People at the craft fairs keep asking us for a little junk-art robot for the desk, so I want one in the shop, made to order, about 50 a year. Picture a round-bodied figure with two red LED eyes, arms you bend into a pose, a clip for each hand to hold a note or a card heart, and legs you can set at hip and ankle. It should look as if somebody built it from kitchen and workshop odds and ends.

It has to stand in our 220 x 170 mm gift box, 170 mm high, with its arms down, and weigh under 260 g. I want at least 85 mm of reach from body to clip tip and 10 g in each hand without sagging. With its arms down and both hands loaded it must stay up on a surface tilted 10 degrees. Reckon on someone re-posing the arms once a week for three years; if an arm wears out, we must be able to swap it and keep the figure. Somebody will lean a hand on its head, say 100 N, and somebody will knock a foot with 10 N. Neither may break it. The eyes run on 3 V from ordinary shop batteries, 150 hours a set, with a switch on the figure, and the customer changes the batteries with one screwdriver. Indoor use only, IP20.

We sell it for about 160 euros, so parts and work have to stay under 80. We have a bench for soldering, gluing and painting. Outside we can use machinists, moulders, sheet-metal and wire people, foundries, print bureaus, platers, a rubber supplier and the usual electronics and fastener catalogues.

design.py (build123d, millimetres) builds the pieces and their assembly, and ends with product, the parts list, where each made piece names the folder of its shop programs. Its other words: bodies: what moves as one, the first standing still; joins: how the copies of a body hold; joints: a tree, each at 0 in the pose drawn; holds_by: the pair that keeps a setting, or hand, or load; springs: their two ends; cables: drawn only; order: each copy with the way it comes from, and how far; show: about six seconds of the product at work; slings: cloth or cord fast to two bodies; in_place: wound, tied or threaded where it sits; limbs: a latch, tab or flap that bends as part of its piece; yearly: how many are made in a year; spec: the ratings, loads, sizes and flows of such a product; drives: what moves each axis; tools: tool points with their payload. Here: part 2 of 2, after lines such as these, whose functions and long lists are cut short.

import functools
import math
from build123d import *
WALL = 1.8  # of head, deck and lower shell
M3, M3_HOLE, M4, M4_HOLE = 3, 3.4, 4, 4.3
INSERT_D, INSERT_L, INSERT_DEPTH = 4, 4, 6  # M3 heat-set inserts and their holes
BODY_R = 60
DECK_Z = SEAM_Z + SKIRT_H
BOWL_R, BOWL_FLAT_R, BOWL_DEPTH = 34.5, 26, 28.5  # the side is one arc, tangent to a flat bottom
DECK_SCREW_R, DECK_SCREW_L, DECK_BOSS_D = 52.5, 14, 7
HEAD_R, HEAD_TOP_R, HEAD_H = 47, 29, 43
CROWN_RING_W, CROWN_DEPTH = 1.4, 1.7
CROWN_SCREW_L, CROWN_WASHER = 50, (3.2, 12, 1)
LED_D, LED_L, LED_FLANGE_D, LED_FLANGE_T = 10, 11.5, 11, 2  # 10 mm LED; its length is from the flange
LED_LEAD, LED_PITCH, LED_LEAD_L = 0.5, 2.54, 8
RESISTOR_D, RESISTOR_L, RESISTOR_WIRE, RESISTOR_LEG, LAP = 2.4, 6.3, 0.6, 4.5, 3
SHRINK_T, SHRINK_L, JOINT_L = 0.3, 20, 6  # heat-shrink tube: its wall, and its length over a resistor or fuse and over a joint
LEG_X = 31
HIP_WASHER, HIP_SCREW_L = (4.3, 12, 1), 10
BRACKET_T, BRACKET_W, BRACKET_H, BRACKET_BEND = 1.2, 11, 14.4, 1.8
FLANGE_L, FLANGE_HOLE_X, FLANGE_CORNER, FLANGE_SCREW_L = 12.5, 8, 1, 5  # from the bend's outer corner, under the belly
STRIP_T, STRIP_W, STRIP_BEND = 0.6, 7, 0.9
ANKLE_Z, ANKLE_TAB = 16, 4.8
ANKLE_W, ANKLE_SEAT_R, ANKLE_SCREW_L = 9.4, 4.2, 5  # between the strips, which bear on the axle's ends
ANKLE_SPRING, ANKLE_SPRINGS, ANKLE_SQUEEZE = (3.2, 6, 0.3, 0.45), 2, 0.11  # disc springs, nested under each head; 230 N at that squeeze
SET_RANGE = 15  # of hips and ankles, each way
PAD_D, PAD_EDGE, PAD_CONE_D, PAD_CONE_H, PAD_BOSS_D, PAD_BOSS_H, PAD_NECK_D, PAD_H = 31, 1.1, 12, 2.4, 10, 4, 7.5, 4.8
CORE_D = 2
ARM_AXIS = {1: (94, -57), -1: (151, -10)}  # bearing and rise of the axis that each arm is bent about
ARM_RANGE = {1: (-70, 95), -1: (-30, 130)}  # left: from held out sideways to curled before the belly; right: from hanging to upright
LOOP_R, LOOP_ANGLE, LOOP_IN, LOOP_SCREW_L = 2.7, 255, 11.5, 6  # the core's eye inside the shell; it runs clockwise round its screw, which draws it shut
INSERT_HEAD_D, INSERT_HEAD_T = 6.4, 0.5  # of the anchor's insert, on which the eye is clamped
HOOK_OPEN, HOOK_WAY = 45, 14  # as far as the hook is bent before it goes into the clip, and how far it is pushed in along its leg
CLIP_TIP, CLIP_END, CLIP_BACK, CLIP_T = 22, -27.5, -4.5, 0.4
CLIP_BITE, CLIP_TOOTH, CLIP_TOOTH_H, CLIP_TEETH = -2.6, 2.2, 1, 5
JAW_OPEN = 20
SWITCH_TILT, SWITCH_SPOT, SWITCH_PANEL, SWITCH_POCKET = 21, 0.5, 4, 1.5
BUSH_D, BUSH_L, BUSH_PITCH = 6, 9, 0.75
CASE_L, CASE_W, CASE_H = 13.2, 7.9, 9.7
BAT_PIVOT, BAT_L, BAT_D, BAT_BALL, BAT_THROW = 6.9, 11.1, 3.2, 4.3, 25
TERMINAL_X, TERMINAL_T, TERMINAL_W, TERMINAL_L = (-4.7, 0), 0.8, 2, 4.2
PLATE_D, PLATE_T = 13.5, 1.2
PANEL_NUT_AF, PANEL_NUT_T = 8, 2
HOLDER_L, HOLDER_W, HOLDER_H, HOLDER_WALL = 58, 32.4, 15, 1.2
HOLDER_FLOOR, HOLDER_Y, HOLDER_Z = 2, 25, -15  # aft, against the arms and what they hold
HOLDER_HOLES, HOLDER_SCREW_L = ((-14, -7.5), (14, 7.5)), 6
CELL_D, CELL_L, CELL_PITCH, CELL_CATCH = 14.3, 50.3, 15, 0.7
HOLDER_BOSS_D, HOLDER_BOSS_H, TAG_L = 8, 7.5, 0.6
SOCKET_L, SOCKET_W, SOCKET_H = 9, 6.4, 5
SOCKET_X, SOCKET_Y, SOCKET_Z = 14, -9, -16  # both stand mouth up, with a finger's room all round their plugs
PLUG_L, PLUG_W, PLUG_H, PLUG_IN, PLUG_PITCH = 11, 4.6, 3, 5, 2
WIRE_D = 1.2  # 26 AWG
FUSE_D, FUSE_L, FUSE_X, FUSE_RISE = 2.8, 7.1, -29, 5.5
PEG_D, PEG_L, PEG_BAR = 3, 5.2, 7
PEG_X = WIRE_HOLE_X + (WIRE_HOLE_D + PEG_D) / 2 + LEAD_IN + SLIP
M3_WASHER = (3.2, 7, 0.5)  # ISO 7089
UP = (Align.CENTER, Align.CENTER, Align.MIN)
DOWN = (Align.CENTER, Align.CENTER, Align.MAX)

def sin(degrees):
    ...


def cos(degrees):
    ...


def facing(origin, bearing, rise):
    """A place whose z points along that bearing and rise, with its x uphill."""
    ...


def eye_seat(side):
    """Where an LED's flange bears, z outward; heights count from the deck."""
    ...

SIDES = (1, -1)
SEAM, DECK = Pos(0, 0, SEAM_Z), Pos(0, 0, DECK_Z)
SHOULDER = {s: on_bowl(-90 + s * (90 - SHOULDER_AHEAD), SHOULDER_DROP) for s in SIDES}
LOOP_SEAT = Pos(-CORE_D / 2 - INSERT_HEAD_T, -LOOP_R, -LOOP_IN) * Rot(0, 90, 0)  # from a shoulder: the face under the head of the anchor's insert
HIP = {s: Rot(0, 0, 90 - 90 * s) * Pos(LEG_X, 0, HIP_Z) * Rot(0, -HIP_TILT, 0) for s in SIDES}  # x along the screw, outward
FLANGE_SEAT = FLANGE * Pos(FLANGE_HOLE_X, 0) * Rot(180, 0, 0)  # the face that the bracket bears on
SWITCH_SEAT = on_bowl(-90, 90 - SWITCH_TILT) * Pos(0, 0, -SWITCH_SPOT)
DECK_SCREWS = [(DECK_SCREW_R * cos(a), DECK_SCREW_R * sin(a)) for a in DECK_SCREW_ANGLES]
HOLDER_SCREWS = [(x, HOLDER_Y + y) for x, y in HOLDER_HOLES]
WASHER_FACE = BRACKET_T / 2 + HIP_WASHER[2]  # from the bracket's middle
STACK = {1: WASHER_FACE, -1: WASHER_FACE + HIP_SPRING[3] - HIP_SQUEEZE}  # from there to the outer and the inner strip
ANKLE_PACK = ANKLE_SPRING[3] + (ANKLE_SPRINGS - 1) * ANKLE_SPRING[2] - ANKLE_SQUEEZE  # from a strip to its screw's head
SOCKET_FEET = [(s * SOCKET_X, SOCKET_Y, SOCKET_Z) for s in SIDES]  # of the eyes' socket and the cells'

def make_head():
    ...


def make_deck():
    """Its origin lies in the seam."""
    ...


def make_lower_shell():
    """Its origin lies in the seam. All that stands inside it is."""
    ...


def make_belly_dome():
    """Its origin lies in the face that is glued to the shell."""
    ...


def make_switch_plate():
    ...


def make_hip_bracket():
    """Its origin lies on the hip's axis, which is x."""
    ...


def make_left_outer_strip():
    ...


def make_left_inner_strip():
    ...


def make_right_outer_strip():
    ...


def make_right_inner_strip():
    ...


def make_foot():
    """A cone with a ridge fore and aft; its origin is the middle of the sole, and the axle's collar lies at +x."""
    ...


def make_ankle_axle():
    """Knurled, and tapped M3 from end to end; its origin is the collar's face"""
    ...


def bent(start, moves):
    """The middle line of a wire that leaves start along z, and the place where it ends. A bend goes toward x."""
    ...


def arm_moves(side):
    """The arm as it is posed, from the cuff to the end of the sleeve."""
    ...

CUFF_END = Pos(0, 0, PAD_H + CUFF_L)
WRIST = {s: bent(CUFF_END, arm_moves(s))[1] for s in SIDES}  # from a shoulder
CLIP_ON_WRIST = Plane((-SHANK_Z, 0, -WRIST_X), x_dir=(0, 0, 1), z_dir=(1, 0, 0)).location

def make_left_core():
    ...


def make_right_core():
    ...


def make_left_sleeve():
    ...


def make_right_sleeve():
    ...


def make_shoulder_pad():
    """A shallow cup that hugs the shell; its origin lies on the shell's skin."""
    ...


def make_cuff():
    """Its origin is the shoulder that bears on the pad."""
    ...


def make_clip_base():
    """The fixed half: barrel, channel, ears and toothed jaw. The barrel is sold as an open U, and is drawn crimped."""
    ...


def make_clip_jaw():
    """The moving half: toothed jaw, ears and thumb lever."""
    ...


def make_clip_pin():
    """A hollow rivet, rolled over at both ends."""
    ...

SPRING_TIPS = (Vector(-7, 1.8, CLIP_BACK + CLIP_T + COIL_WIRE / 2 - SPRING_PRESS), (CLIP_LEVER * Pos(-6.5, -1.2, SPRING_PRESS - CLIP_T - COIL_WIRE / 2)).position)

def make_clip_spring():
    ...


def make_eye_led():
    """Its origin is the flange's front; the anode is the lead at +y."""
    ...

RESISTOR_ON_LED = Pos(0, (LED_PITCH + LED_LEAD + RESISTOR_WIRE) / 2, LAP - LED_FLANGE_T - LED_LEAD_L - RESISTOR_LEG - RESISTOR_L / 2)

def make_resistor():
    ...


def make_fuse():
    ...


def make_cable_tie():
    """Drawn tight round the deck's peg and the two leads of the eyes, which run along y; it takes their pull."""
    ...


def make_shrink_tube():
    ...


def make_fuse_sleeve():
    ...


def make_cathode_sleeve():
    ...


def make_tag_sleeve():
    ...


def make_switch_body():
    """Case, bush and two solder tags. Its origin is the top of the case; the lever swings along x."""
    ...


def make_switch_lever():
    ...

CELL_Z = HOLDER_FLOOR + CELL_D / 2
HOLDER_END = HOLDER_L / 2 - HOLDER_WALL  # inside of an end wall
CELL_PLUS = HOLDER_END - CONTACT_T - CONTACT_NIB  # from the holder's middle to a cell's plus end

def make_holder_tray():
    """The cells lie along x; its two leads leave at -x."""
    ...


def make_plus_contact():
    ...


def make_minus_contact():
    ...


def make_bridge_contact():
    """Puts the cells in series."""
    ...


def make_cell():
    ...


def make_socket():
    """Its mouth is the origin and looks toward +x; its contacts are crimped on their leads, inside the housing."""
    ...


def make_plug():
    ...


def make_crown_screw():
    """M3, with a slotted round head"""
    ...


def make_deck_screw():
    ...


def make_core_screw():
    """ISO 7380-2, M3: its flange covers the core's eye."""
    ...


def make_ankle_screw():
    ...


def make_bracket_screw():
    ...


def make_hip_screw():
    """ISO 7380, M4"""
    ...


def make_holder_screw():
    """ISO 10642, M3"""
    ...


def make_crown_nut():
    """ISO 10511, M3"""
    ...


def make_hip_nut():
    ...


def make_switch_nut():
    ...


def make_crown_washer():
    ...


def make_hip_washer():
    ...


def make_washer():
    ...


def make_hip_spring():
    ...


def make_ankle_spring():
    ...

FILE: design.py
def make_insert():
    with BuildPart() as insert:
        Cylinder(INSERT_D / 2, INSERT_L, align=DOWN)
        Hole(M3 / 2)
    return insert.part


def make_anchor_insert():
    """The core's eye rides up its head's chamfer."""
    with BuildPart() as insert:
        Cylinder(INSERT_HEAD_D / 2, INSERT_HEAD_T, align=UP)
        chamfer(insert.edges().filter_by(GeomType.CIRCLE).sort_by(Axis.Z)[-1], INSERT_HEAD_T / 2)
        Cylinder(INSERT_D / 2, INSERT_L, align=DOWN)
        Hole(M3 / 2)
    return insert.part


# ---------------------------------------------------------------- places in the product

ARM = {s: SEAM * SHOULDER[s] for s in SIDES}
CLIP = {s: ARM[s] * WRIST[s] * CLIP_ON_WRIST for s in SIDES}
EYE = {s: DECK * eye_seat(s) for s in SIDES}
FOOT = {s: Rot(0, 0, 90 - 90 * s) * Pos(LEG_X, 0) for s in SIDES}  # x outward
ANKLE = {s: FOOT[s] * Pos(0, 0, ANKLE_Z) for s in SIDES}
SWITCH = SEAM * SWITCH_SEAT * Pos(0, 0, -SWITCH_PANEL)
BAT = SWITCH * Pos(0, 0, BAT_PIVOT) * Rot(0, -BAT_THROW / 2, 0)
HOLDER = SEAM * Pos(0, HOLDER_Y, HOLDER_Z)
SOCKET = {s: SEAM * Plane((x, y, z + SOCKET_L), x_dir=(0, 0, 1), z_dir=(0, 1, 0)).location for s, (x, y, z) in zip(SIDES, SOCKET_FEET)}  # 1: of the eyes; -1: of the cells
TAG_X, TAG_Z = -HOLDER_L / 2 - TAG_L, -CASE_H - TERMINAL_L  # ends of the holder's and the switch's tags
FUSE = SEAM * Pos(FUSE_X, 0, HOLDER_Z + FUSE_RISE) * Rot(0, 90, 0)
TIE = DECK * Pos(PEG_X - WIRE_D / 2, 0, -WALL - PEG_L / 2)
CROWN = DECK * Pos(0, 0, HEAD_H - CROWN_DEPTH)
UNDER_DECK = DECK * Pos(0, 0, -WALL) * Rot(180, 0, 0)
INSERTS = [*[HIP[s] * FLANGE_SEAT for s in SIDES], *[SEAM * Pos(x, y) for x, y in DECK_SCREWS], *[SEAM * Pos(x, y, HOLDER_Z) for x, y in HOLDER_SCREWS]]


def along_x(x, way):
    """A place on the x axis whose z points that way along it."""
    return Pos(x, 0) * Rot(0, 90 * way, 0)


ANKLE_FACES = [ANKLE[s] * along_x(which * (ANKLE_W / 2 + STRIP_T), which) for s in SIDES for which in SIDES]  # outer faces of the strips


if __name__ == "__main__":
    led, resistor, shrink, cell = make_eye_led(), make_resistor(), make_shrink_tube(), make_cell()
    bracket, foot, axle, pad, cuff = make_hip_bracket(), make_foot(), make_ankle_axle(), make_shoulder_pad(), make_cuff()
    clip_base, clip_jaw, clip_pin, clip_spring = make_clip_base(), make_clip_jaw(), make_clip_pin(), make_clip_spring()
    deck_screw, core_screw, ankle_screw, holder_screw = make_deck_screw(), make_core_screw(), make_ankle_screw(), make_holder_screw()
    bracket_screw, hip_screw, hip_nut, hip_washer = make_bracket_screw(), make_hip_screw(), make_hip_nut(), make_hip_washer()
    hip_spring, ankle_spring, insert, anchor_insert = make_hip_spring(), make_ankle_spring(), make_insert(), make_anchor_insert()
    socket, plug, cathode_sleeve, tag_sleeve = make_socket(), make_plug(), make_cathode_sleeve(), make_tag_sleeve()
    assembly = Compound(children=[
        SEAM * make_lower_shell(),  # Lower shell-1
        SEAM * Pos(0, 0, -BOWL_DEPTH) * make_belly_dome(),  # Belly dome-1
        *[place * insert for place in INSERTS],  # Insert
        *[ARM[s] * LOOP_SEAT * anchor_insert for s in SIDES],  # Anchor insert
        SEAM * make_deck(),  # Deck-1
        *[DECK * Pos(x, y) * deck_screw for x, y in DECK_SCREWS],  # Deck screw
        DECK * make_head(),  # Head-1
        CROWN * make_crown_washer(),  # Crown washer-1
        CROWN * Pos(0, 0, CROWN_WASHER[2]) * make_crown_screw(),  # Crown screw-1
        UNDER_DECK * make_washer(),  # Washer-1
        UNDER_DECK * Pos(0, 0, M3_WASHER[2]) * make_crown_nut(),  # Crown nut-1
        *[EYE[s] * led for s in SIDES],  # Eye LED
        *[EYE[s] * RESISTOR_ON_LED * resistor for s in SIDES],  # Resistor
        *[EYE[s] * RESISTOR_ON_LED * shrink for s in SIDES],  # Shrink tube
        *[EYE[s] * Pos(0, -LED_PITCH / 2, -LED_FLANGE_T) * cathode_sleeve for s in SIDES],  # Cathode sleeve
        SWITCH * make_switch_body(),  # Switch body-1
        SWITCH * make_switch_lever(),  # Switch lever-1
        *[SWITCH * Pos(x, 0, -CASE_H) * tag_sleeve for x in TERMINAL_X],  # Tag sleeve
        SEAM * SWITCH_SEAT * make_switch_plate(),  # Switch plate-1
        SEAM * SWITCH_SEAT * Pos(0, 0, PLATE_T) * make_switch_nut(),  # Switch nut-1
        HOLDER * make_holder_tray(),  # Holder tray-1
        HOLDER * Pos(0, -CELL_PITCH / 2, CELL_Z) * along_x(-HOLDER_END, 1) * make_plus_contact(),  # Plus contact-1
        HOLDER * Pos(0, CELL_PITCH / 2, CELL_Z) * along_x(-HOLDER_END, 1) * make_minus_contact(),  # Minus contact-1
        HOLDER * Pos(0, 0, CELL_Z) * along_x(HOLDER_END, -1) * make_bridge_contact(),  # Bridge contact-1
        *[HOLDER * Pos(x, y, HOLDER_FLOOR - 0.09) * holder_screw for x, y in HOLDER_HOLES],  # Holder screw
        *[HOLDER * Pos(0, s * CELL_PITCH / 2, CELL_Z) * along_x(s * (CELL_PLUS - CELL_L), s) * cell for s in SIDES],  # Cell
        FUSE * make_fuse(),  # Fuse-1
        FUSE * make_fuse_sleeve(),  # Fuse sleeve-1
        TIE * Rot(90, 0, 0) * make_cable_tie(),  # Cable tie-1
        *[SOCKET[s] * socket for s in SIDES],  # Socket
        *[SOCKET[s] * plug for s in SIDES],  # Plug
        *[HIP[s] * bracket for s in SIDES],  # Hip bracket
        *[HIP[s] * FLANGE_SEAT * Pos(0, 0, BRACKET_T) * bracket_screw for s in SIDES],  # Bracket screw
        *[HIP[s] * along_x(way * BRACKET_T / 2, way) * hip_washer for s in SIDES for way in SIDES],  # Hip washer
        *[HIP[s] * along_x(-WASHER_FACE, -1) * hip_spring for s in SIDES],  # Hip spring
        *[HIP[s] * along_x(STACK[1] + STRIP_T, 1) * hip_screw for s in SIDES],  # Hip screw
        *[HIP[s] * along_x(-STACK[-1] - STRIP_T, -1) * hip_nut for s in SIDES],  # Hip nut
        Location() * make_left_outer_strip(),  # Left outer strip-1
        Location() * make_left_inner_strip(),  # Left inner strip-1
        Location() * make_right_outer_strip(),  # Right outer strip-1
        Location() * make_right_inner_strip(),  # Right inner strip-1
        *[FOOT[s] * foot for s in SIDES],  # Foot
        *[ANKLE[s] * along_x(ANKLE_W / 2, -1) * axle for s in SIDES],  # Ankle axle
        *[place * Pos(0, 0, k * ANKLE_SPRING[2]) * ankle_spring for place in ANKLE_FACES for k in range(ANKLE_SPRINGS)],  # Ankle spring
        *[place * Pos(0, 0, ANKLE_PACK) * ankle_screw for place in ANKLE_FACES],  # Ankle screw
        ARM[1] * make_left_core(),  # Left core-1
        ARM[-1] * make_right_core(),  # Right core-1
        *[ARM[s] * LOOP_SEAT * Pos(0, 0, INSERT_HEAD_T + CORE_D) * core_screw for s in SIDES],  # Core screw
        *[ARM[s] * pad for s in SIDES],  # Shoulder pad
        *[ARM[s] * Pos(0, 0, PAD_H) * cuff for s in SIDES],  # Cuff
        ARM[1] * make_left_sleeve(),  # Left sleeve-1
        ARM[-1] * make_right_sleeve(),  # Right sleeve-1
        *[CLIP[s] * clip_base for s in SIDES],  # Clip base
        *[CLIP[s] * clip_jaw for s in SIDES],  # Clip jaw
        *[CLIP[s] * clip_pin for s in SIDES],  # Clip pin
        *[CLIP[s] * clip_spring for s in SIDES],  # Clip spring
    ])


def point(place, *offset):
    return tuple((place * Pos(*offset)).position) if offset else tuple(place.position)


def way(place, *direction):
    return tuple((place * Pos(*direction)).position - place.position)


def made(name, material, finish, **more):
    return {name: {"folder": name.lower().replace(" ", "_"), "material": material, "finish": finish, **more}}


def bought(name, sold_as, material, finish, grams, **more):
    return {name: {"bought": sold_as, "material": material, "finish": finish, "grams": grams, **more}}


def standard(name, size, **more):
    return {name: {"bought": size, **more}}


def thread(male, d, pitch, start, end):
    return [{"male": male, "d": d, "pitch": pitch, "from": [0, 0, start], "to": [0, 0, end]}]


TOGGLE = "miniature toggle switch, M6x0.75 bush, single pole, on-off, 3 A"
CELL_HOLDER = "battery holder 2 x AA, 58 x 32 x 15, leads, 3 V"
ALLIGATOR = "alligator clip 50 mm with open crimp barrel and spring, opens 8 mm"
CONNECTOR = "keyed wire-to-wire connector with crimp contacts, 2 poles, 2 mm pitch, 2 A"
TUBING = "rubber tube, 7 outside, 2 bore, cut to 39"  # 1 longer than it sits, so that it presses the cuff on to the pad

PIECES = {
    **made("Head", "PA12", "#15171a paint"),
    **made("Deck", "PA12", "white paint"),
    **made("Lower shell", "PA12", "white paint"),
    **made("Belly dome", "PA12", "#dcdfe0 plastic"),
    **made("Foot", "PA12", "black paint"),
    **made("Shoulder pad", "PA12", "black plastic"),
    **made("Cuff", "PA12", "black plastic"),
    **made("Left core", "copper", "copper", set=True),
    **made("Right core", "copper", "copper", set=True),
    **made("Hip bracket", "steel C45", "#c9b45a zinc steel"),
    **made("Left outer strip", "steel C45", "nickel"),
    **made("Left inner strip", "steel C45", "nickel"),
    **made("Right outer strip", "steel C45", "nickel"),
    **made("Right inner strip", "steel C45", "nickel"),
    **made("Ankle axle", "brass C360", "brass", threads=thread(False, M3, 0.5, 0, ANKLE_W)),
    **made("Switch plate", "steel C45", "blackened steel"),
    **bought("Left sleeve", TUBING, "rubber EPDM", "black rubber", 1.6),
    **bought("Right sleeve", TUBING, "rubber EPDM", "black rubber", 1.6),
    **bought("Clip base", ALLIGATOR, "mild steel, nickel-plated", "nickel", 1.8),
    **bought("Clip jaw", ALLIGATOR, "mild steel, nickel-plated", "nickel", 1.0),
    **bought("Clip pin", ALLIGATOR, "mild steel, nickel-plated", "nickel", 0.1),
    **bought("Clip spring", ALLIGATOR, "spring steel", "steel", 0.1, flexible=True),
    **bought("Eye LED", "LED 10 mm, red, clear lens, 1.8 V 20 mA", "epoxy", "clear", 1.1),
    **bought("Resistor", "resistor 220 ohm 0.25 W, carbon film", "tinned copper leads on a ceramic body", "#d2b48c plastic", 0.2),
    **bought("Shrink tube", f"heat-shrink tube 3.2 mm, cut to {SHRINK_L}", "polyolefin rubber", "black rubber", 0.06),
    **bought("Fuse sleeve", f"heat-shrink tube 3.2 mm, cut to {SHRINK_L}", "polyolefin rubber", "black rubber", 0.07),
    **bought("Cathode sleeve", "heat-shrink tube 2.4 mm, cut to 12", "polyolefin rubber", "black rubber", 0.03),
    **bought("Tag sleeve", "heat-shrink tube 2.4 mm, cut to 8", "polyolefin rubber", "black rubber", 0.02),
    **bought("Switch body", TOGGLE, "brass and thermoset", "nickel", 3.0, threads=thread(True, BUSH_D, BUSH_PITCH, 0.5, BUSH_L)),
    **bought("Switch lever", TOGGLE, "brass", "chrome", 0.9),
    **bought("Switch nut", "thin panel nut M6x0.75, hexagon 8, 2 thick, brass", "brass", "brass", 0.5, threads=thread(False, BUSH_D, BUSH_PITCH, 0, PANEL_NUT_T)),
    **bought("Holder tray", CELL_HOLDER, "black plastic", "black plastic", 6),
    **bought("Plus contact", CELL_HOLDER, "spring steel, nickel plated", "nickel", 0.3),
    **bought("Minus contact", CELL_HOLDER, "spring steel, nickel plated", "nickel", 0.4, flexible=True),
    **bought("Bridge contact", CELL_HOLDER, "spring steel, nickel plated", "nickel", 0.7, flexible=True),
    **bought("Fuse", "axial fuse 250 mA fast, 2.8 x 7.1", "tinned copper leads on an epoxy body", "green plastic", 0.2),
    **bought("Cable tie", "cable tie 2.5 x 100, nylon, 80 N", "pa66", "natural white nylon", 0.3, flexible=True),
    **bought("Socket", CONNECTOR + ", socket", "PA6", "white plastic", 0.3),
    **bought("Plug", CONNECTOR + ", plug", "PA6", "white plastic", 0.2),
    **bought("Crown screw", f"slotted round head machine screw M3 x {CROWN_SCREW_L}, zinc steel", "mild steel", "zinc steel", 2.6, threads=thread(True, M3, 0.5, 0, -CROWN_SCREW_L)),
    **bought("Crown washer", "penny washer M3, 12 x 1, zinc steel", "mild steel", "zinc steel", 0.8),
    **bought("Hip washer", "large or penny washer ISO7093 M4, 12 x 1, zinc steel", "mild steel", "zinc steel", 0.77),
    **bought("Hip spring", "disc spring 10 x 4.2 x 0.6, 0.85 high, 500 N", "spring steel", "blackened steel", 0.3, flexible=True),
    **bought("Ankle spring", "disc spring 6 x 3.2 x 0.3, 0.45 high, 115 N", "spring steel", "steel", 0.05, flexible=True),
    **bought("Anchor insert", "headed heat-set insert M3 x 4, knurled, head 6.4 x 0.5", "brass", "brass", 0.3, threads=thread(False, M3, 0.5, INSERT_HEAD_T, -INSERT_L)),
    **standard("Cell", "CELL AA", grams=23),
    **standard("Insert", f"INSERT M3x{INSERT_L}"),
    **standard("Crown nut", "ISO10511 M3"),
    **standard("Deck screw", f"ISO7045 M3x{DECK_SCREW_L}"),
    # Core, ankle and bracket screws, and the plain nuts of hips and switch, go in with medium thread locker, and none is loosened in use.
    # Core and bracket screws take 0.4 N m, hip nuts 0.4 and ankle screws 0.14
    **bought("Core screw", f"flanged button head screw ISO 7380-2 M3 x {LOOP_SCREW_L}, zinc steel", "mild steel", "zinc steel", 0.6, threads=thread(True, M3, 0.5, 0, -LOOP_SCREW_L)),
    **standard("Ankle screw", f"ISO7380 M3x{ANKLE_SCREW_L}", finish="zinc steel"),
    **standard("Bracket screw", f"ISO7380 M3x{FLANGE_SCREW_L}", finish="zinc steel"),
    **standard("Holder screw", f"ISO10642 M3x{HOLDER_SCREW_L}"),
    **standard("Hip screw", f"ISO7380 M4x{HIP_SCREW_L}", finish="zinc steel"),
    **standard("Hip nut", "ISO4032 M4"),
    **standard("Washer", "ISO7089 M3"),
}

HAND = {1: "left", -1: "right"}
COPY = {1: 1, -1: 2}


def ankle_springs(screw):
    """The copies under the ankle screw of that number."""
    return [f"Ankle spring-{(screw - 1) * ANKLE_SPRINGS + k + 1}" for k in range(ANKLE_SPRINGS)]


def limb_bodies(s):
    side, n = HAND[s], COPY[s]
    return {
        f"{side} jaw": [f"Clip jaw-{n}"],
        f"{side} leg": [f"{side.title()} outer strip-1", f"{side.title()} inner strip-1", f"Hip screw-{n}", f"Hip nut-{n}", f"Hip spring-{n}", f"Hip washer-{2 * n - 1}", f"Hip washer-{2 * n}"],
        f"{side} foot": [f"Foot-{n}", f"Ankle axle-{n}", f"Ankle screw-{2 * n - 1}", f"Ankle screw-{2 * n}", *ankle_springs(2 * n - 1), *ankle_springs(2 * n)],
    }


def limb_joints(s):
    side, n = HAND[s], COPY[s]
    return [
        {"name": f"{side} jaw", "type": "hinge", "on": f"{side} arm", "moves": f"{side} jaw", "at": point(CLIP[s]), "axis": way(CLIP[s], 0, -1, 0), "range": [0, JAW_OPEN]},
        # Hip and ankle have no stops: a hand sets them for balance, against friction between metal faces that the disc springs keep up as they wear.
        # At a friction of 0.2 a hip holds 0.5 N m and an ankle 0.4; standing, the figure asks 0.05 at most, before it tips.
        {"name": f"{side} hip", "type": "hinge", "on": "body", "moves": f"{side} leg", "at": point(HIP[s]), "axis": way(HIP[s], -s, 0, 0), "range": [-SET_RANGE, SET_RANGE],
         "holds_by": [f"Hip washer-{2 * n - 1}", f"Hip bracket-{n}"], "lifted": True},
        {"name": f"{side} ankle", "type": "hinge", "on": f"{side} leg", "moves": f"{side} foot", "at": point(ANKLE[s]), "axis": [1, 0, 0], "range": [-SET_RANGE, SET_RANGE],
         "holds_by": [f"{side.title()} outer strip-1", f"Ankle axle-{n}"], "lifted": True},
    ]


def arm_bend(s):
    """The soft copper yields to a hand and keeps its pose, with no spring back. It bears a few hundred bends of 60 degrees at best; a tired arm comes off whole, with its pad."""
    side, n = HAND[s], COPY[s]
    *upper, (_, angle, radius) = arm_moves(s)[:6]
    elbow = bent(CUFF_END, [*upper, ("BEND", angle / 3, radius)])[1].position
    return {"name": f"{side} arm", "of": f"{side.title()} core-1", "box": [[-BODY_R, -BODY_R, elbow.Z], [BODY_R, BODY_R, 2 * BODY_R]], "at": point(ARM[s], *elbow),
            "axis": way(facing((0, 0, 0), *ARM_AXIS[s]), 0, 0, 1), "range": ARM_RANGE[s], "with": [f"Clip base-{n}", f"Clip pin-{n}", f"Clip spring-{n}"]}


def limb_joins(s):
    side, n = HAND[s].title(), COPY[s]
    return [[f"Clip base-{n}", f"{side} core-1", "crimp"], [f"Ankle axle-{n}", f"Foot-{n}", "press"],
            [f"Cuff-{n}", f"Shoulder pad-{n}", "glue"],  # epoxy
            [f"Shoulder pad-{n}", "Lower shell-1", "glue"]]  # silicone, which peels off when a tired arm is changed


def electric_joins(n):
    return [[f"Eye LED-{n}", "Head-1", "glue"], [f"Resistor-{n}", f"Eye LED-{n}", "solder"], [f"Cell-{n}", "Holder tray-1", "snap"], [f"Socket-{n}", "Lower shell-1", "glue"],
            [f"Plug-{n}", f"Socket-{n}", "press"],  # held by its contacts, and pulled out by hand
            [f"Shrink tube-{n}", f"Resistor-{n}", "press"], [f"Cathode sleeve-{n}", f"Eye LED-{n}", "press"], [f"Tag sleeve-{n}", "Switch body-1", "press"]]  # shrunk on with hot air


def put(copies, place, *direction, travel=20):
    return {"put": copies, "from": way(place, *direction), "travel": travel}


def arm_steps(s):
    side, n = HAND[s].title(), COPY[s]
    core_copy = f"{side} core-1"
    # The core comes with its hook's leg bent part way, and its other end straight. Pushed along that leg, it passes behind the thumb lever and through the floor's slot, and comes to lie
    # in the open barrel. The barrel is crimped, and the leg is folded back from outside. The eye is curled once sleeve, cuff and pad are on.
    return [
        {"group": f"{HAND[s]} limb", "steps": [
            {"put": [f"Clip base-{n}", f"Clip jaw-{n}", f"Clip pin-{n}", f"Clip spring-{n}"]},
            {"put": [core_copy], "path": [way(CLIP[s], -HOOK_WAY * cos(HOOK_OPEN), 0, HOOK_WAY * sin(HOOK_OPEN)), way(CLIP[s], -20, 0, 0)]},
            *[{"put": [copy], "along": core_copy} for copy in (f"{side} sleeve-1", f"Cuff-{n}", f"Shoulder pad-{n}")]]},
        put([f"@{HAND[s]} limb"], ARM[s], 0, 0, 1, travel=25), put([f"Core screw-{n}"], ARM[s] * LOOP_SEAT, 0, 0, 1),
    ]


def leg_steps(s):
    side, n = HAND[s].title(), COPY[s]

    def ankle_screw(k, which):
        """It goes in with its springs on its shank."""
        return [{"group": f"ankle screw {k}", "steps": [{"put": [f"Ankle screw-{k}"]}, *[put([copy], ANKLE[s], -which, 0, 0) for copy in reversed(ankle_springs(k))]]},
                put([f"@ankle screw {k}"], ANKLE[s], which, 0, 0)]

    # A leg is built on the bench, lying on its outer strip: the hip's screw stands up through it and pilots each piece in turn. One screw then hangs it under the shell.
    return [
        {"group": f"{HAND[s]} leg", "steps": [
            {"put": [f"Foot-{n}"]}, put([f"Ankle axle-{n}"], ANKLE[s], 1, 0, 0), put([f"{side} outer strip-1"], ANKLE[s], 1, 0, 0), *ankle_screw(2 * n - 1, 1),
            put([f"Hip screw-{n}"], HIP[s], 1, 0, 0),
            *[put([copy], HIP[s], -1, 0, 0) for copy in (f"Hip washer-{2 * n - 1}", f"Hip bracket-{n}", f"Hip washer-{2 * n}", f"Hip spring-{n}")],
            {"put": [f"{side} inner strip-1"], "path": [way(HIP[s], STACK[1] + STACK[-1] - HIP_SCREW_L, 0, 0), way(ANKLE[s], -20, 0, 0)]},
            put([f"Hip nut-{n}"], HIP[s], -1, 0, 0), *ankle_screw(2 * n, -1)]},
        put([f"@{HAND[s]} leg"], HIP[s] * FLANGE_SEAT, 0, 0, 1), put([f"Bracket screw-{n}"], HIP[s] * FLANGE_SEAT, 0, 0, 1),
    ]


def eye_steps(s):
    n = COPY[s]
    return [
        {"group": f"{HAND[s]} eye", "steps": [{"put": [f"Eye LED-{n}"]}, put([f"Resistor-{n}"], EYE[s], 0, 1, 0, travel=8),
                                              put([f"Shrink tube-{n}"], EYE[s], 0, 0, -1, travel=SHRINK_L), put([f"Cathode sleeve-{n}"], EYE[s], 0, 0, -1, travel=SHRINK_L)]},
    ]


def lead(place, at, direction):
    return ["body", point(place, *at), way(place, *direction)]


def via(at, direction):
    return ["body", at, direction]


def wire(colour, *through):
    return {"d": WIRE_D, "finish": f"{colour} plastic", "through": list(through)}


FUSE_END = FUSE_L / 2 + RESISTOR_LEG
FREE_LEG = (0, 0, -RESISTOR_L / 2 - RESISTOR_LEG)
CATHODE = (0, -LED_PITCH / 2, -LED_FLANGE_T - LED_LEAD_L)
PLUS, MINUS = -1, 1  # the poles' sides in a plug


def at_plug(s, pole, heading):
    return lead(SOCKET[s], (PLUG_L - PLUG_IN, pole * PLUG_PITCH / 2, 0), (heading, 0, 0))


def at_socket(s, pole, heading):
    """Its back, and the way out of its cradle; heading is -1 for a lead that starts there."""
    return [lead(SOCKET[s], (-SOCKET_L - depth, pole * PLUG_PITCH / 2, 0), (heading, 0, 0)) for depth in (0, 3)[::-heading]]


def at_tag(k, heading):
    """A tag of the switch, and the mouth of its sleeve."""
    return [lead(SWITCH, (TERMINAL_X[k], 0, TAG_Z - depth), (0, 0, heading)) for depth in (0, 4)[::-heading]]


def at_eye(s, pole, heading, aside=0):
    """A resistor's free leg or a cathode, and the mouth of its sleeve."""
    place, (x, y, z) = (EYE[s] * RESISTOR_ON_LED, FREE_LEG) if pole == PLUS else (EYE[s], CATHODE)
    return [lead(place, (x + aside * WIRE_D / 2, y, z - depth), (0, 0, heading)) for depth in (0, 4)[::-heading]]


def eye_lead(pole):
    """From the plug, round a slack loop in the front of the shell, and up along the peg through the deck."""
    x, y = PEG_X - (PEG_D + WIRE_D) / 2, pole * WIRE_D / 2
    return [at_plug(1, pole, 1), via((SOCKET_X + pole, -15, 103), (0, -1, 0)), via((9 + pole, -34, 102), (0, -1, -0.2)), via((20, -43 + pole, 97), (1, 0, -0.3)), via((32 - pole, -27, 91), (0, 1, -0.1)),
            via((x + 1, -7, 92.5 - y), (-0.3, 1, 0.3)), via((x - 0.3, y, DECK_Z - WALL - PEG_L - WALL), (0, 0, 1)), via((x, y, TIE.position.Z), (0, 0, 1)), via((x - 1.5, y, DECK_Z), (-0.3, 0, 1))]


product = {
    "name": "Junk-art LED eyed robot figure",
    "yearly": 50,
    "pieces": PIECES,
    "bodies": {"body": ["Lower shell-1"], "lever": ["Switch lever-1"], **limb_bodies(1), **limb_bodies(-1)},
    "joins": [["Belly dome-1", "Lower shell-1", "glue"], ["Fuse sleeve-1", "Lower shell-1", "snap"], ["Cable tie-1", "Deck-1", "tie"],
              ["Fuse sleeve-1", "Fuse-1", "press"],  # shrunk on with hot air
              *[[copy, "Lower shell-1", "press"] for copy in (*[f"Insert-{k + 1}" for k in range(len(INSERTS))], "Anchor insert-1", "Anchor insert-2")],  # knurled, and melted in
              *limb_joins(1), *limb_joins(-1), *electric_joins(1), *electric_joins(2)],
    "joints": [{"name": "switch", "type": "hinge", "on": "body", "moves": "lever", "at": point(SWITCH, 0, 0, BAT_PIVOT), "axis": way(SWITCH, 0, 1, 0), "range": [0, BAT_THROW],
                "holds_by": ["Switch lever-1", "Switch body-1"]}, *limb_joints(1), *limb_joints(-1)],
    "limbs": [arm_bend(s) for s in SIDES],
    # Each sleeve is a rubber tube on its core, which bends with it and stops nothing
    "slings": [[f"{HAND[s].title()} sleeve-1", "body", f"{HAND[s]} arm"] for s in SIDES],
    "drives": [],  # every axis is set by hand
    "springs": [{"copy": f"Clip spring-{COPY[s]}", "from": [f"{HAND[s]} arm", point(CLIP[s], *SPRING_TIPS[0])], "to": [f"{HAND[s]} jaw", point(CLIP[s], *SPRING_TIPS[1])]} for s in SIDES],
    "tools": [{"on": f"Clip base-{COPY[s]}", "at": point(CLIP[s], CLIP_TIP, 0, CLIP_BITE), "payload_kg": 0.01} for s in SIDES],
    # Supply: 3 V, 11 mA, from two AA cells in series. Plus runs through the fuse, the cells' plug and the toggle, which is also the stop, to the eyes' plug,
    # and through a 220 ohm resistor to each eye's anode; both cathodes return through both plugs to minus. There is no motor or sensor.
    # Three harnesses are soldered, sleeved and tested on the bench, and only plugged together in the body: holder, fuse and plug; switch and both sockets; eyes and plug.
    # The plugs may change places without harm. The eyes' leads lie in a loop, so that the deck lifts 80 before they pull.
    "cables": [
        wire("red", lead(HOLDER, (TAG_X, -CELL_PITCH / 2, CELL_Z), (-1, 0, 0)), via((-42, 13, 92), (-1, -0.9, -0.1)), via((-45, 4.5, 90), (0, -1, -0.1)), lead(FUSE, (0, 0, -SHRINK_L / 2), (0, 0, 1)), lead(FUSE, (0, 0, -FUSE_END), (0, 0, 1))),
        wire("red", lead(FUSE, (0, 0, FUSE_END), (0, 0, 1)), lead(FUSE, (0, 0, SHRINK_L / 2), (0, 0, 1)), via((-13, 2, 96), (0, 0.1, 1)), via((-15, -3.5, 104), (0, -1, 0)), at_plug(-1, PLUS, -1)),
        wire("black", lead(HOLDER, (TAG_X, CELL_PITCH / 2, CELL_Z), (-1, 0, 0)), via((-37, 24, 96), (0, -1, 0.2)), via((-28, 5, 100), (1, -0.4, 0.2)), via((-14, -3, 103), (0.4, -1, 0.1)), at_plug(-1, MINUS, -1)),
        wire("red", *at_socket(-1, PLUS, -1), via((-15, -15, 75.5), (0, -1, 0)), via((-14, -24, 88), (0, -0.2, 1)), via((-6, -24, 98), (1, 0, 0)), *at_tag(0, 1)),
        wire("red", *at_tag(1, -1), via((6, -28, 99), (1, 0, 0)), via((13, -24, 88), (0, 0.2, -1)), via((13, -15, 75.5), (0, 1, 0)), *at_socket(1, PLUS, 1)),
        wire("black", *at_socket(-1, MINUS, -1), via((0, -8, 72), (1, 0, 0)), *at_socket(1, MINUS, 1)),
        wire("red", *eye_lead(PLUS), via((16, -3, 115), (-1, -0.3, 0.1)), *at_eye(1, PLUS, 1, -1)),
        wire("black", *eye_lead(MINUS), via((17, -3, 119), (-1, -0.8, 0.5)), via((12, -15, 123), (0, -1, 0.3)), *at_eye(1, MINUS, 1, -1)),
        wire("red", *at_eye(1, PLUS, -1, 1), via((-2, -8.5, 121), (-1, 0, 0)), *at_eye(-1, PLUS, 1)),
        wire("black", *at_eye(1, MINUS, -1, 1), via((4, -16, 128), (-1, 0, 0)), *at_eye(-1, MINUS, 1)),
    ],
    "order": [
        {"put": ["Lower shell-1"]},
        *[put([f"Insert-{k + 1}"], place, 0, 0, 1) for k, place in enumerate(INSERTS)],
        *[put([f"Anchor insert-{COPY[s]}"], ARM[s] * LOOP_SEAT, 0, 0, 1) for s in SIDES],
        put(["Belly dome-1"], SEAM, 0, 0, -1),
        *leg_steps(1), *leg_steps(-1), *arm_steps(1), *arm_steps(-1),
        {"group": "switch", "steps": [{"put": ["Switch body-1", "Switch lever-1"]}, put(["Tag sleeve-1", "Tag sleeve-2"], SWITCH, 0, 0, -1)]},
        {"put": ["@switch"], "path": [way(SWITCH, 0, 0, -BUSH_L - 0.2), way(BAT, 0, 0, -35)]},
        {"put": ["Switch plate-1"], "path": [way(SWITCH, 0, 0, BUSH_L - SWITCH_PANEL + 0.2), way(BAT, 0, 0, 15)]},
        {"put": ["Switch nut-1"], "path": [way(SWITCH, 0, 0, BUSH_L - SWITCH_PANEL - PLATE_T + 0.2), way(BAT, 0, 0, 15)]},
        put(["Socket-1", "Socket-2"], SEAM, 0, 0, 1, travel=30),
        {"group": "fuse", "steps": [{"put": ["Fuse-1"]}, put(["Fuse sleeve-1"], FUSE, 0, 0, 1, travel=SHRINK_L)]},
        put(["Holder tray-1", "Plus contact-1", "Minus contact-1", "Bridge contact-1"], HOLDER, 0, 0, 1, travel=30),
        put(["Holder screw-1", "Holder screw-2"], HOLDER, 0, 0, 1, travel=30),
        put(["@fuse"], SEAM, 0, 0, 1, travel=30),
        put(["Plug-2"], SEAM, 0, 0, 1),
        put(["Cell-1", "Cell-2"], HOLDER, 0, 0, 1, travel=30),
        *eye_steps(1), *eye_steps(-1),
        # The eyes' plug drops through the deck's bare hole as the deck goes on; the leads are tied to the peg last, from below.
        {"group": "head", "steps": [
            {"put": ["Head-1"]},
            *[{"put": [f"@{HAND[s]} eye"], "path": [way(EYE[s], 0, 0, -LED_L), [0, 0, -HEAD_H]]} for s in SIDES],
            put(["Deck-1"], DECK, 0, 0, -1), put(["Crown washer-1"], DECK, 0, 0, 1), put(["Crown screw-1"], DECK, 0, 0, 1, travel=CROWN_SCREW_L + 5),
            put(["Washer-1"], DECK, 0, 0, -1), put(["Crown nut-1"], DECK, 0, 0, -1), {"put": ["Cable tie-1"], "in_place": "tied"}]},
        put(["Plug-1"], SEAM, 0, 0, 1),
        put(["@head"], DECK, 0, 0, 1, travel=30),
        put(["Deck screw-1", "Deck screw-2"], DECK, 0, 0, 1),
    ],

    "show": [
        {"move": {"right hip": 10, "right ankle": 10}, "seconds": 0.4},
        {"move": {"right hip": 0, "right ankle": 0, "left hip": 10, "left ankle": 10}, "seconds": 0.5},
        {"move": {"left hip": 0, "left ankle": 0}, "seconds": 0.4},
        {"move": {"right arm": 120, "left arm": 74}, "seconds": 1.5},
        {"move": {"right jaw": JAW_OPEN, "left jaw": JAW_OPEN}, "seconds": 0.5},
        {"move": {"right jaw": 0, "left jaw": 0}, "seconds": 0.4},
        {"move": {"switch": BAT_THROW}, "seconds": 0.3},
        {"light": True, "seconds": 0.8},
        {"move": {"right arm": 70, "left arm": -20}, "seconds": 1.2},
    ],
    "spec": {"grams": 232, "volts": 3, "watts": 0.033, "run_hours": 150, "ip": 20,
             "loads": [{"on": "Head-1", "newtons": 100, "way": [0, 0, -1]},  # a hand leans on it
                       {"on": "Foot-1", "newtons": 10, "way": [1, 0, 0]}, {"on": "Foot-2", "newtons": 10, "way": [0, 1, 0]}]},  # a knock of over four times its weight
}
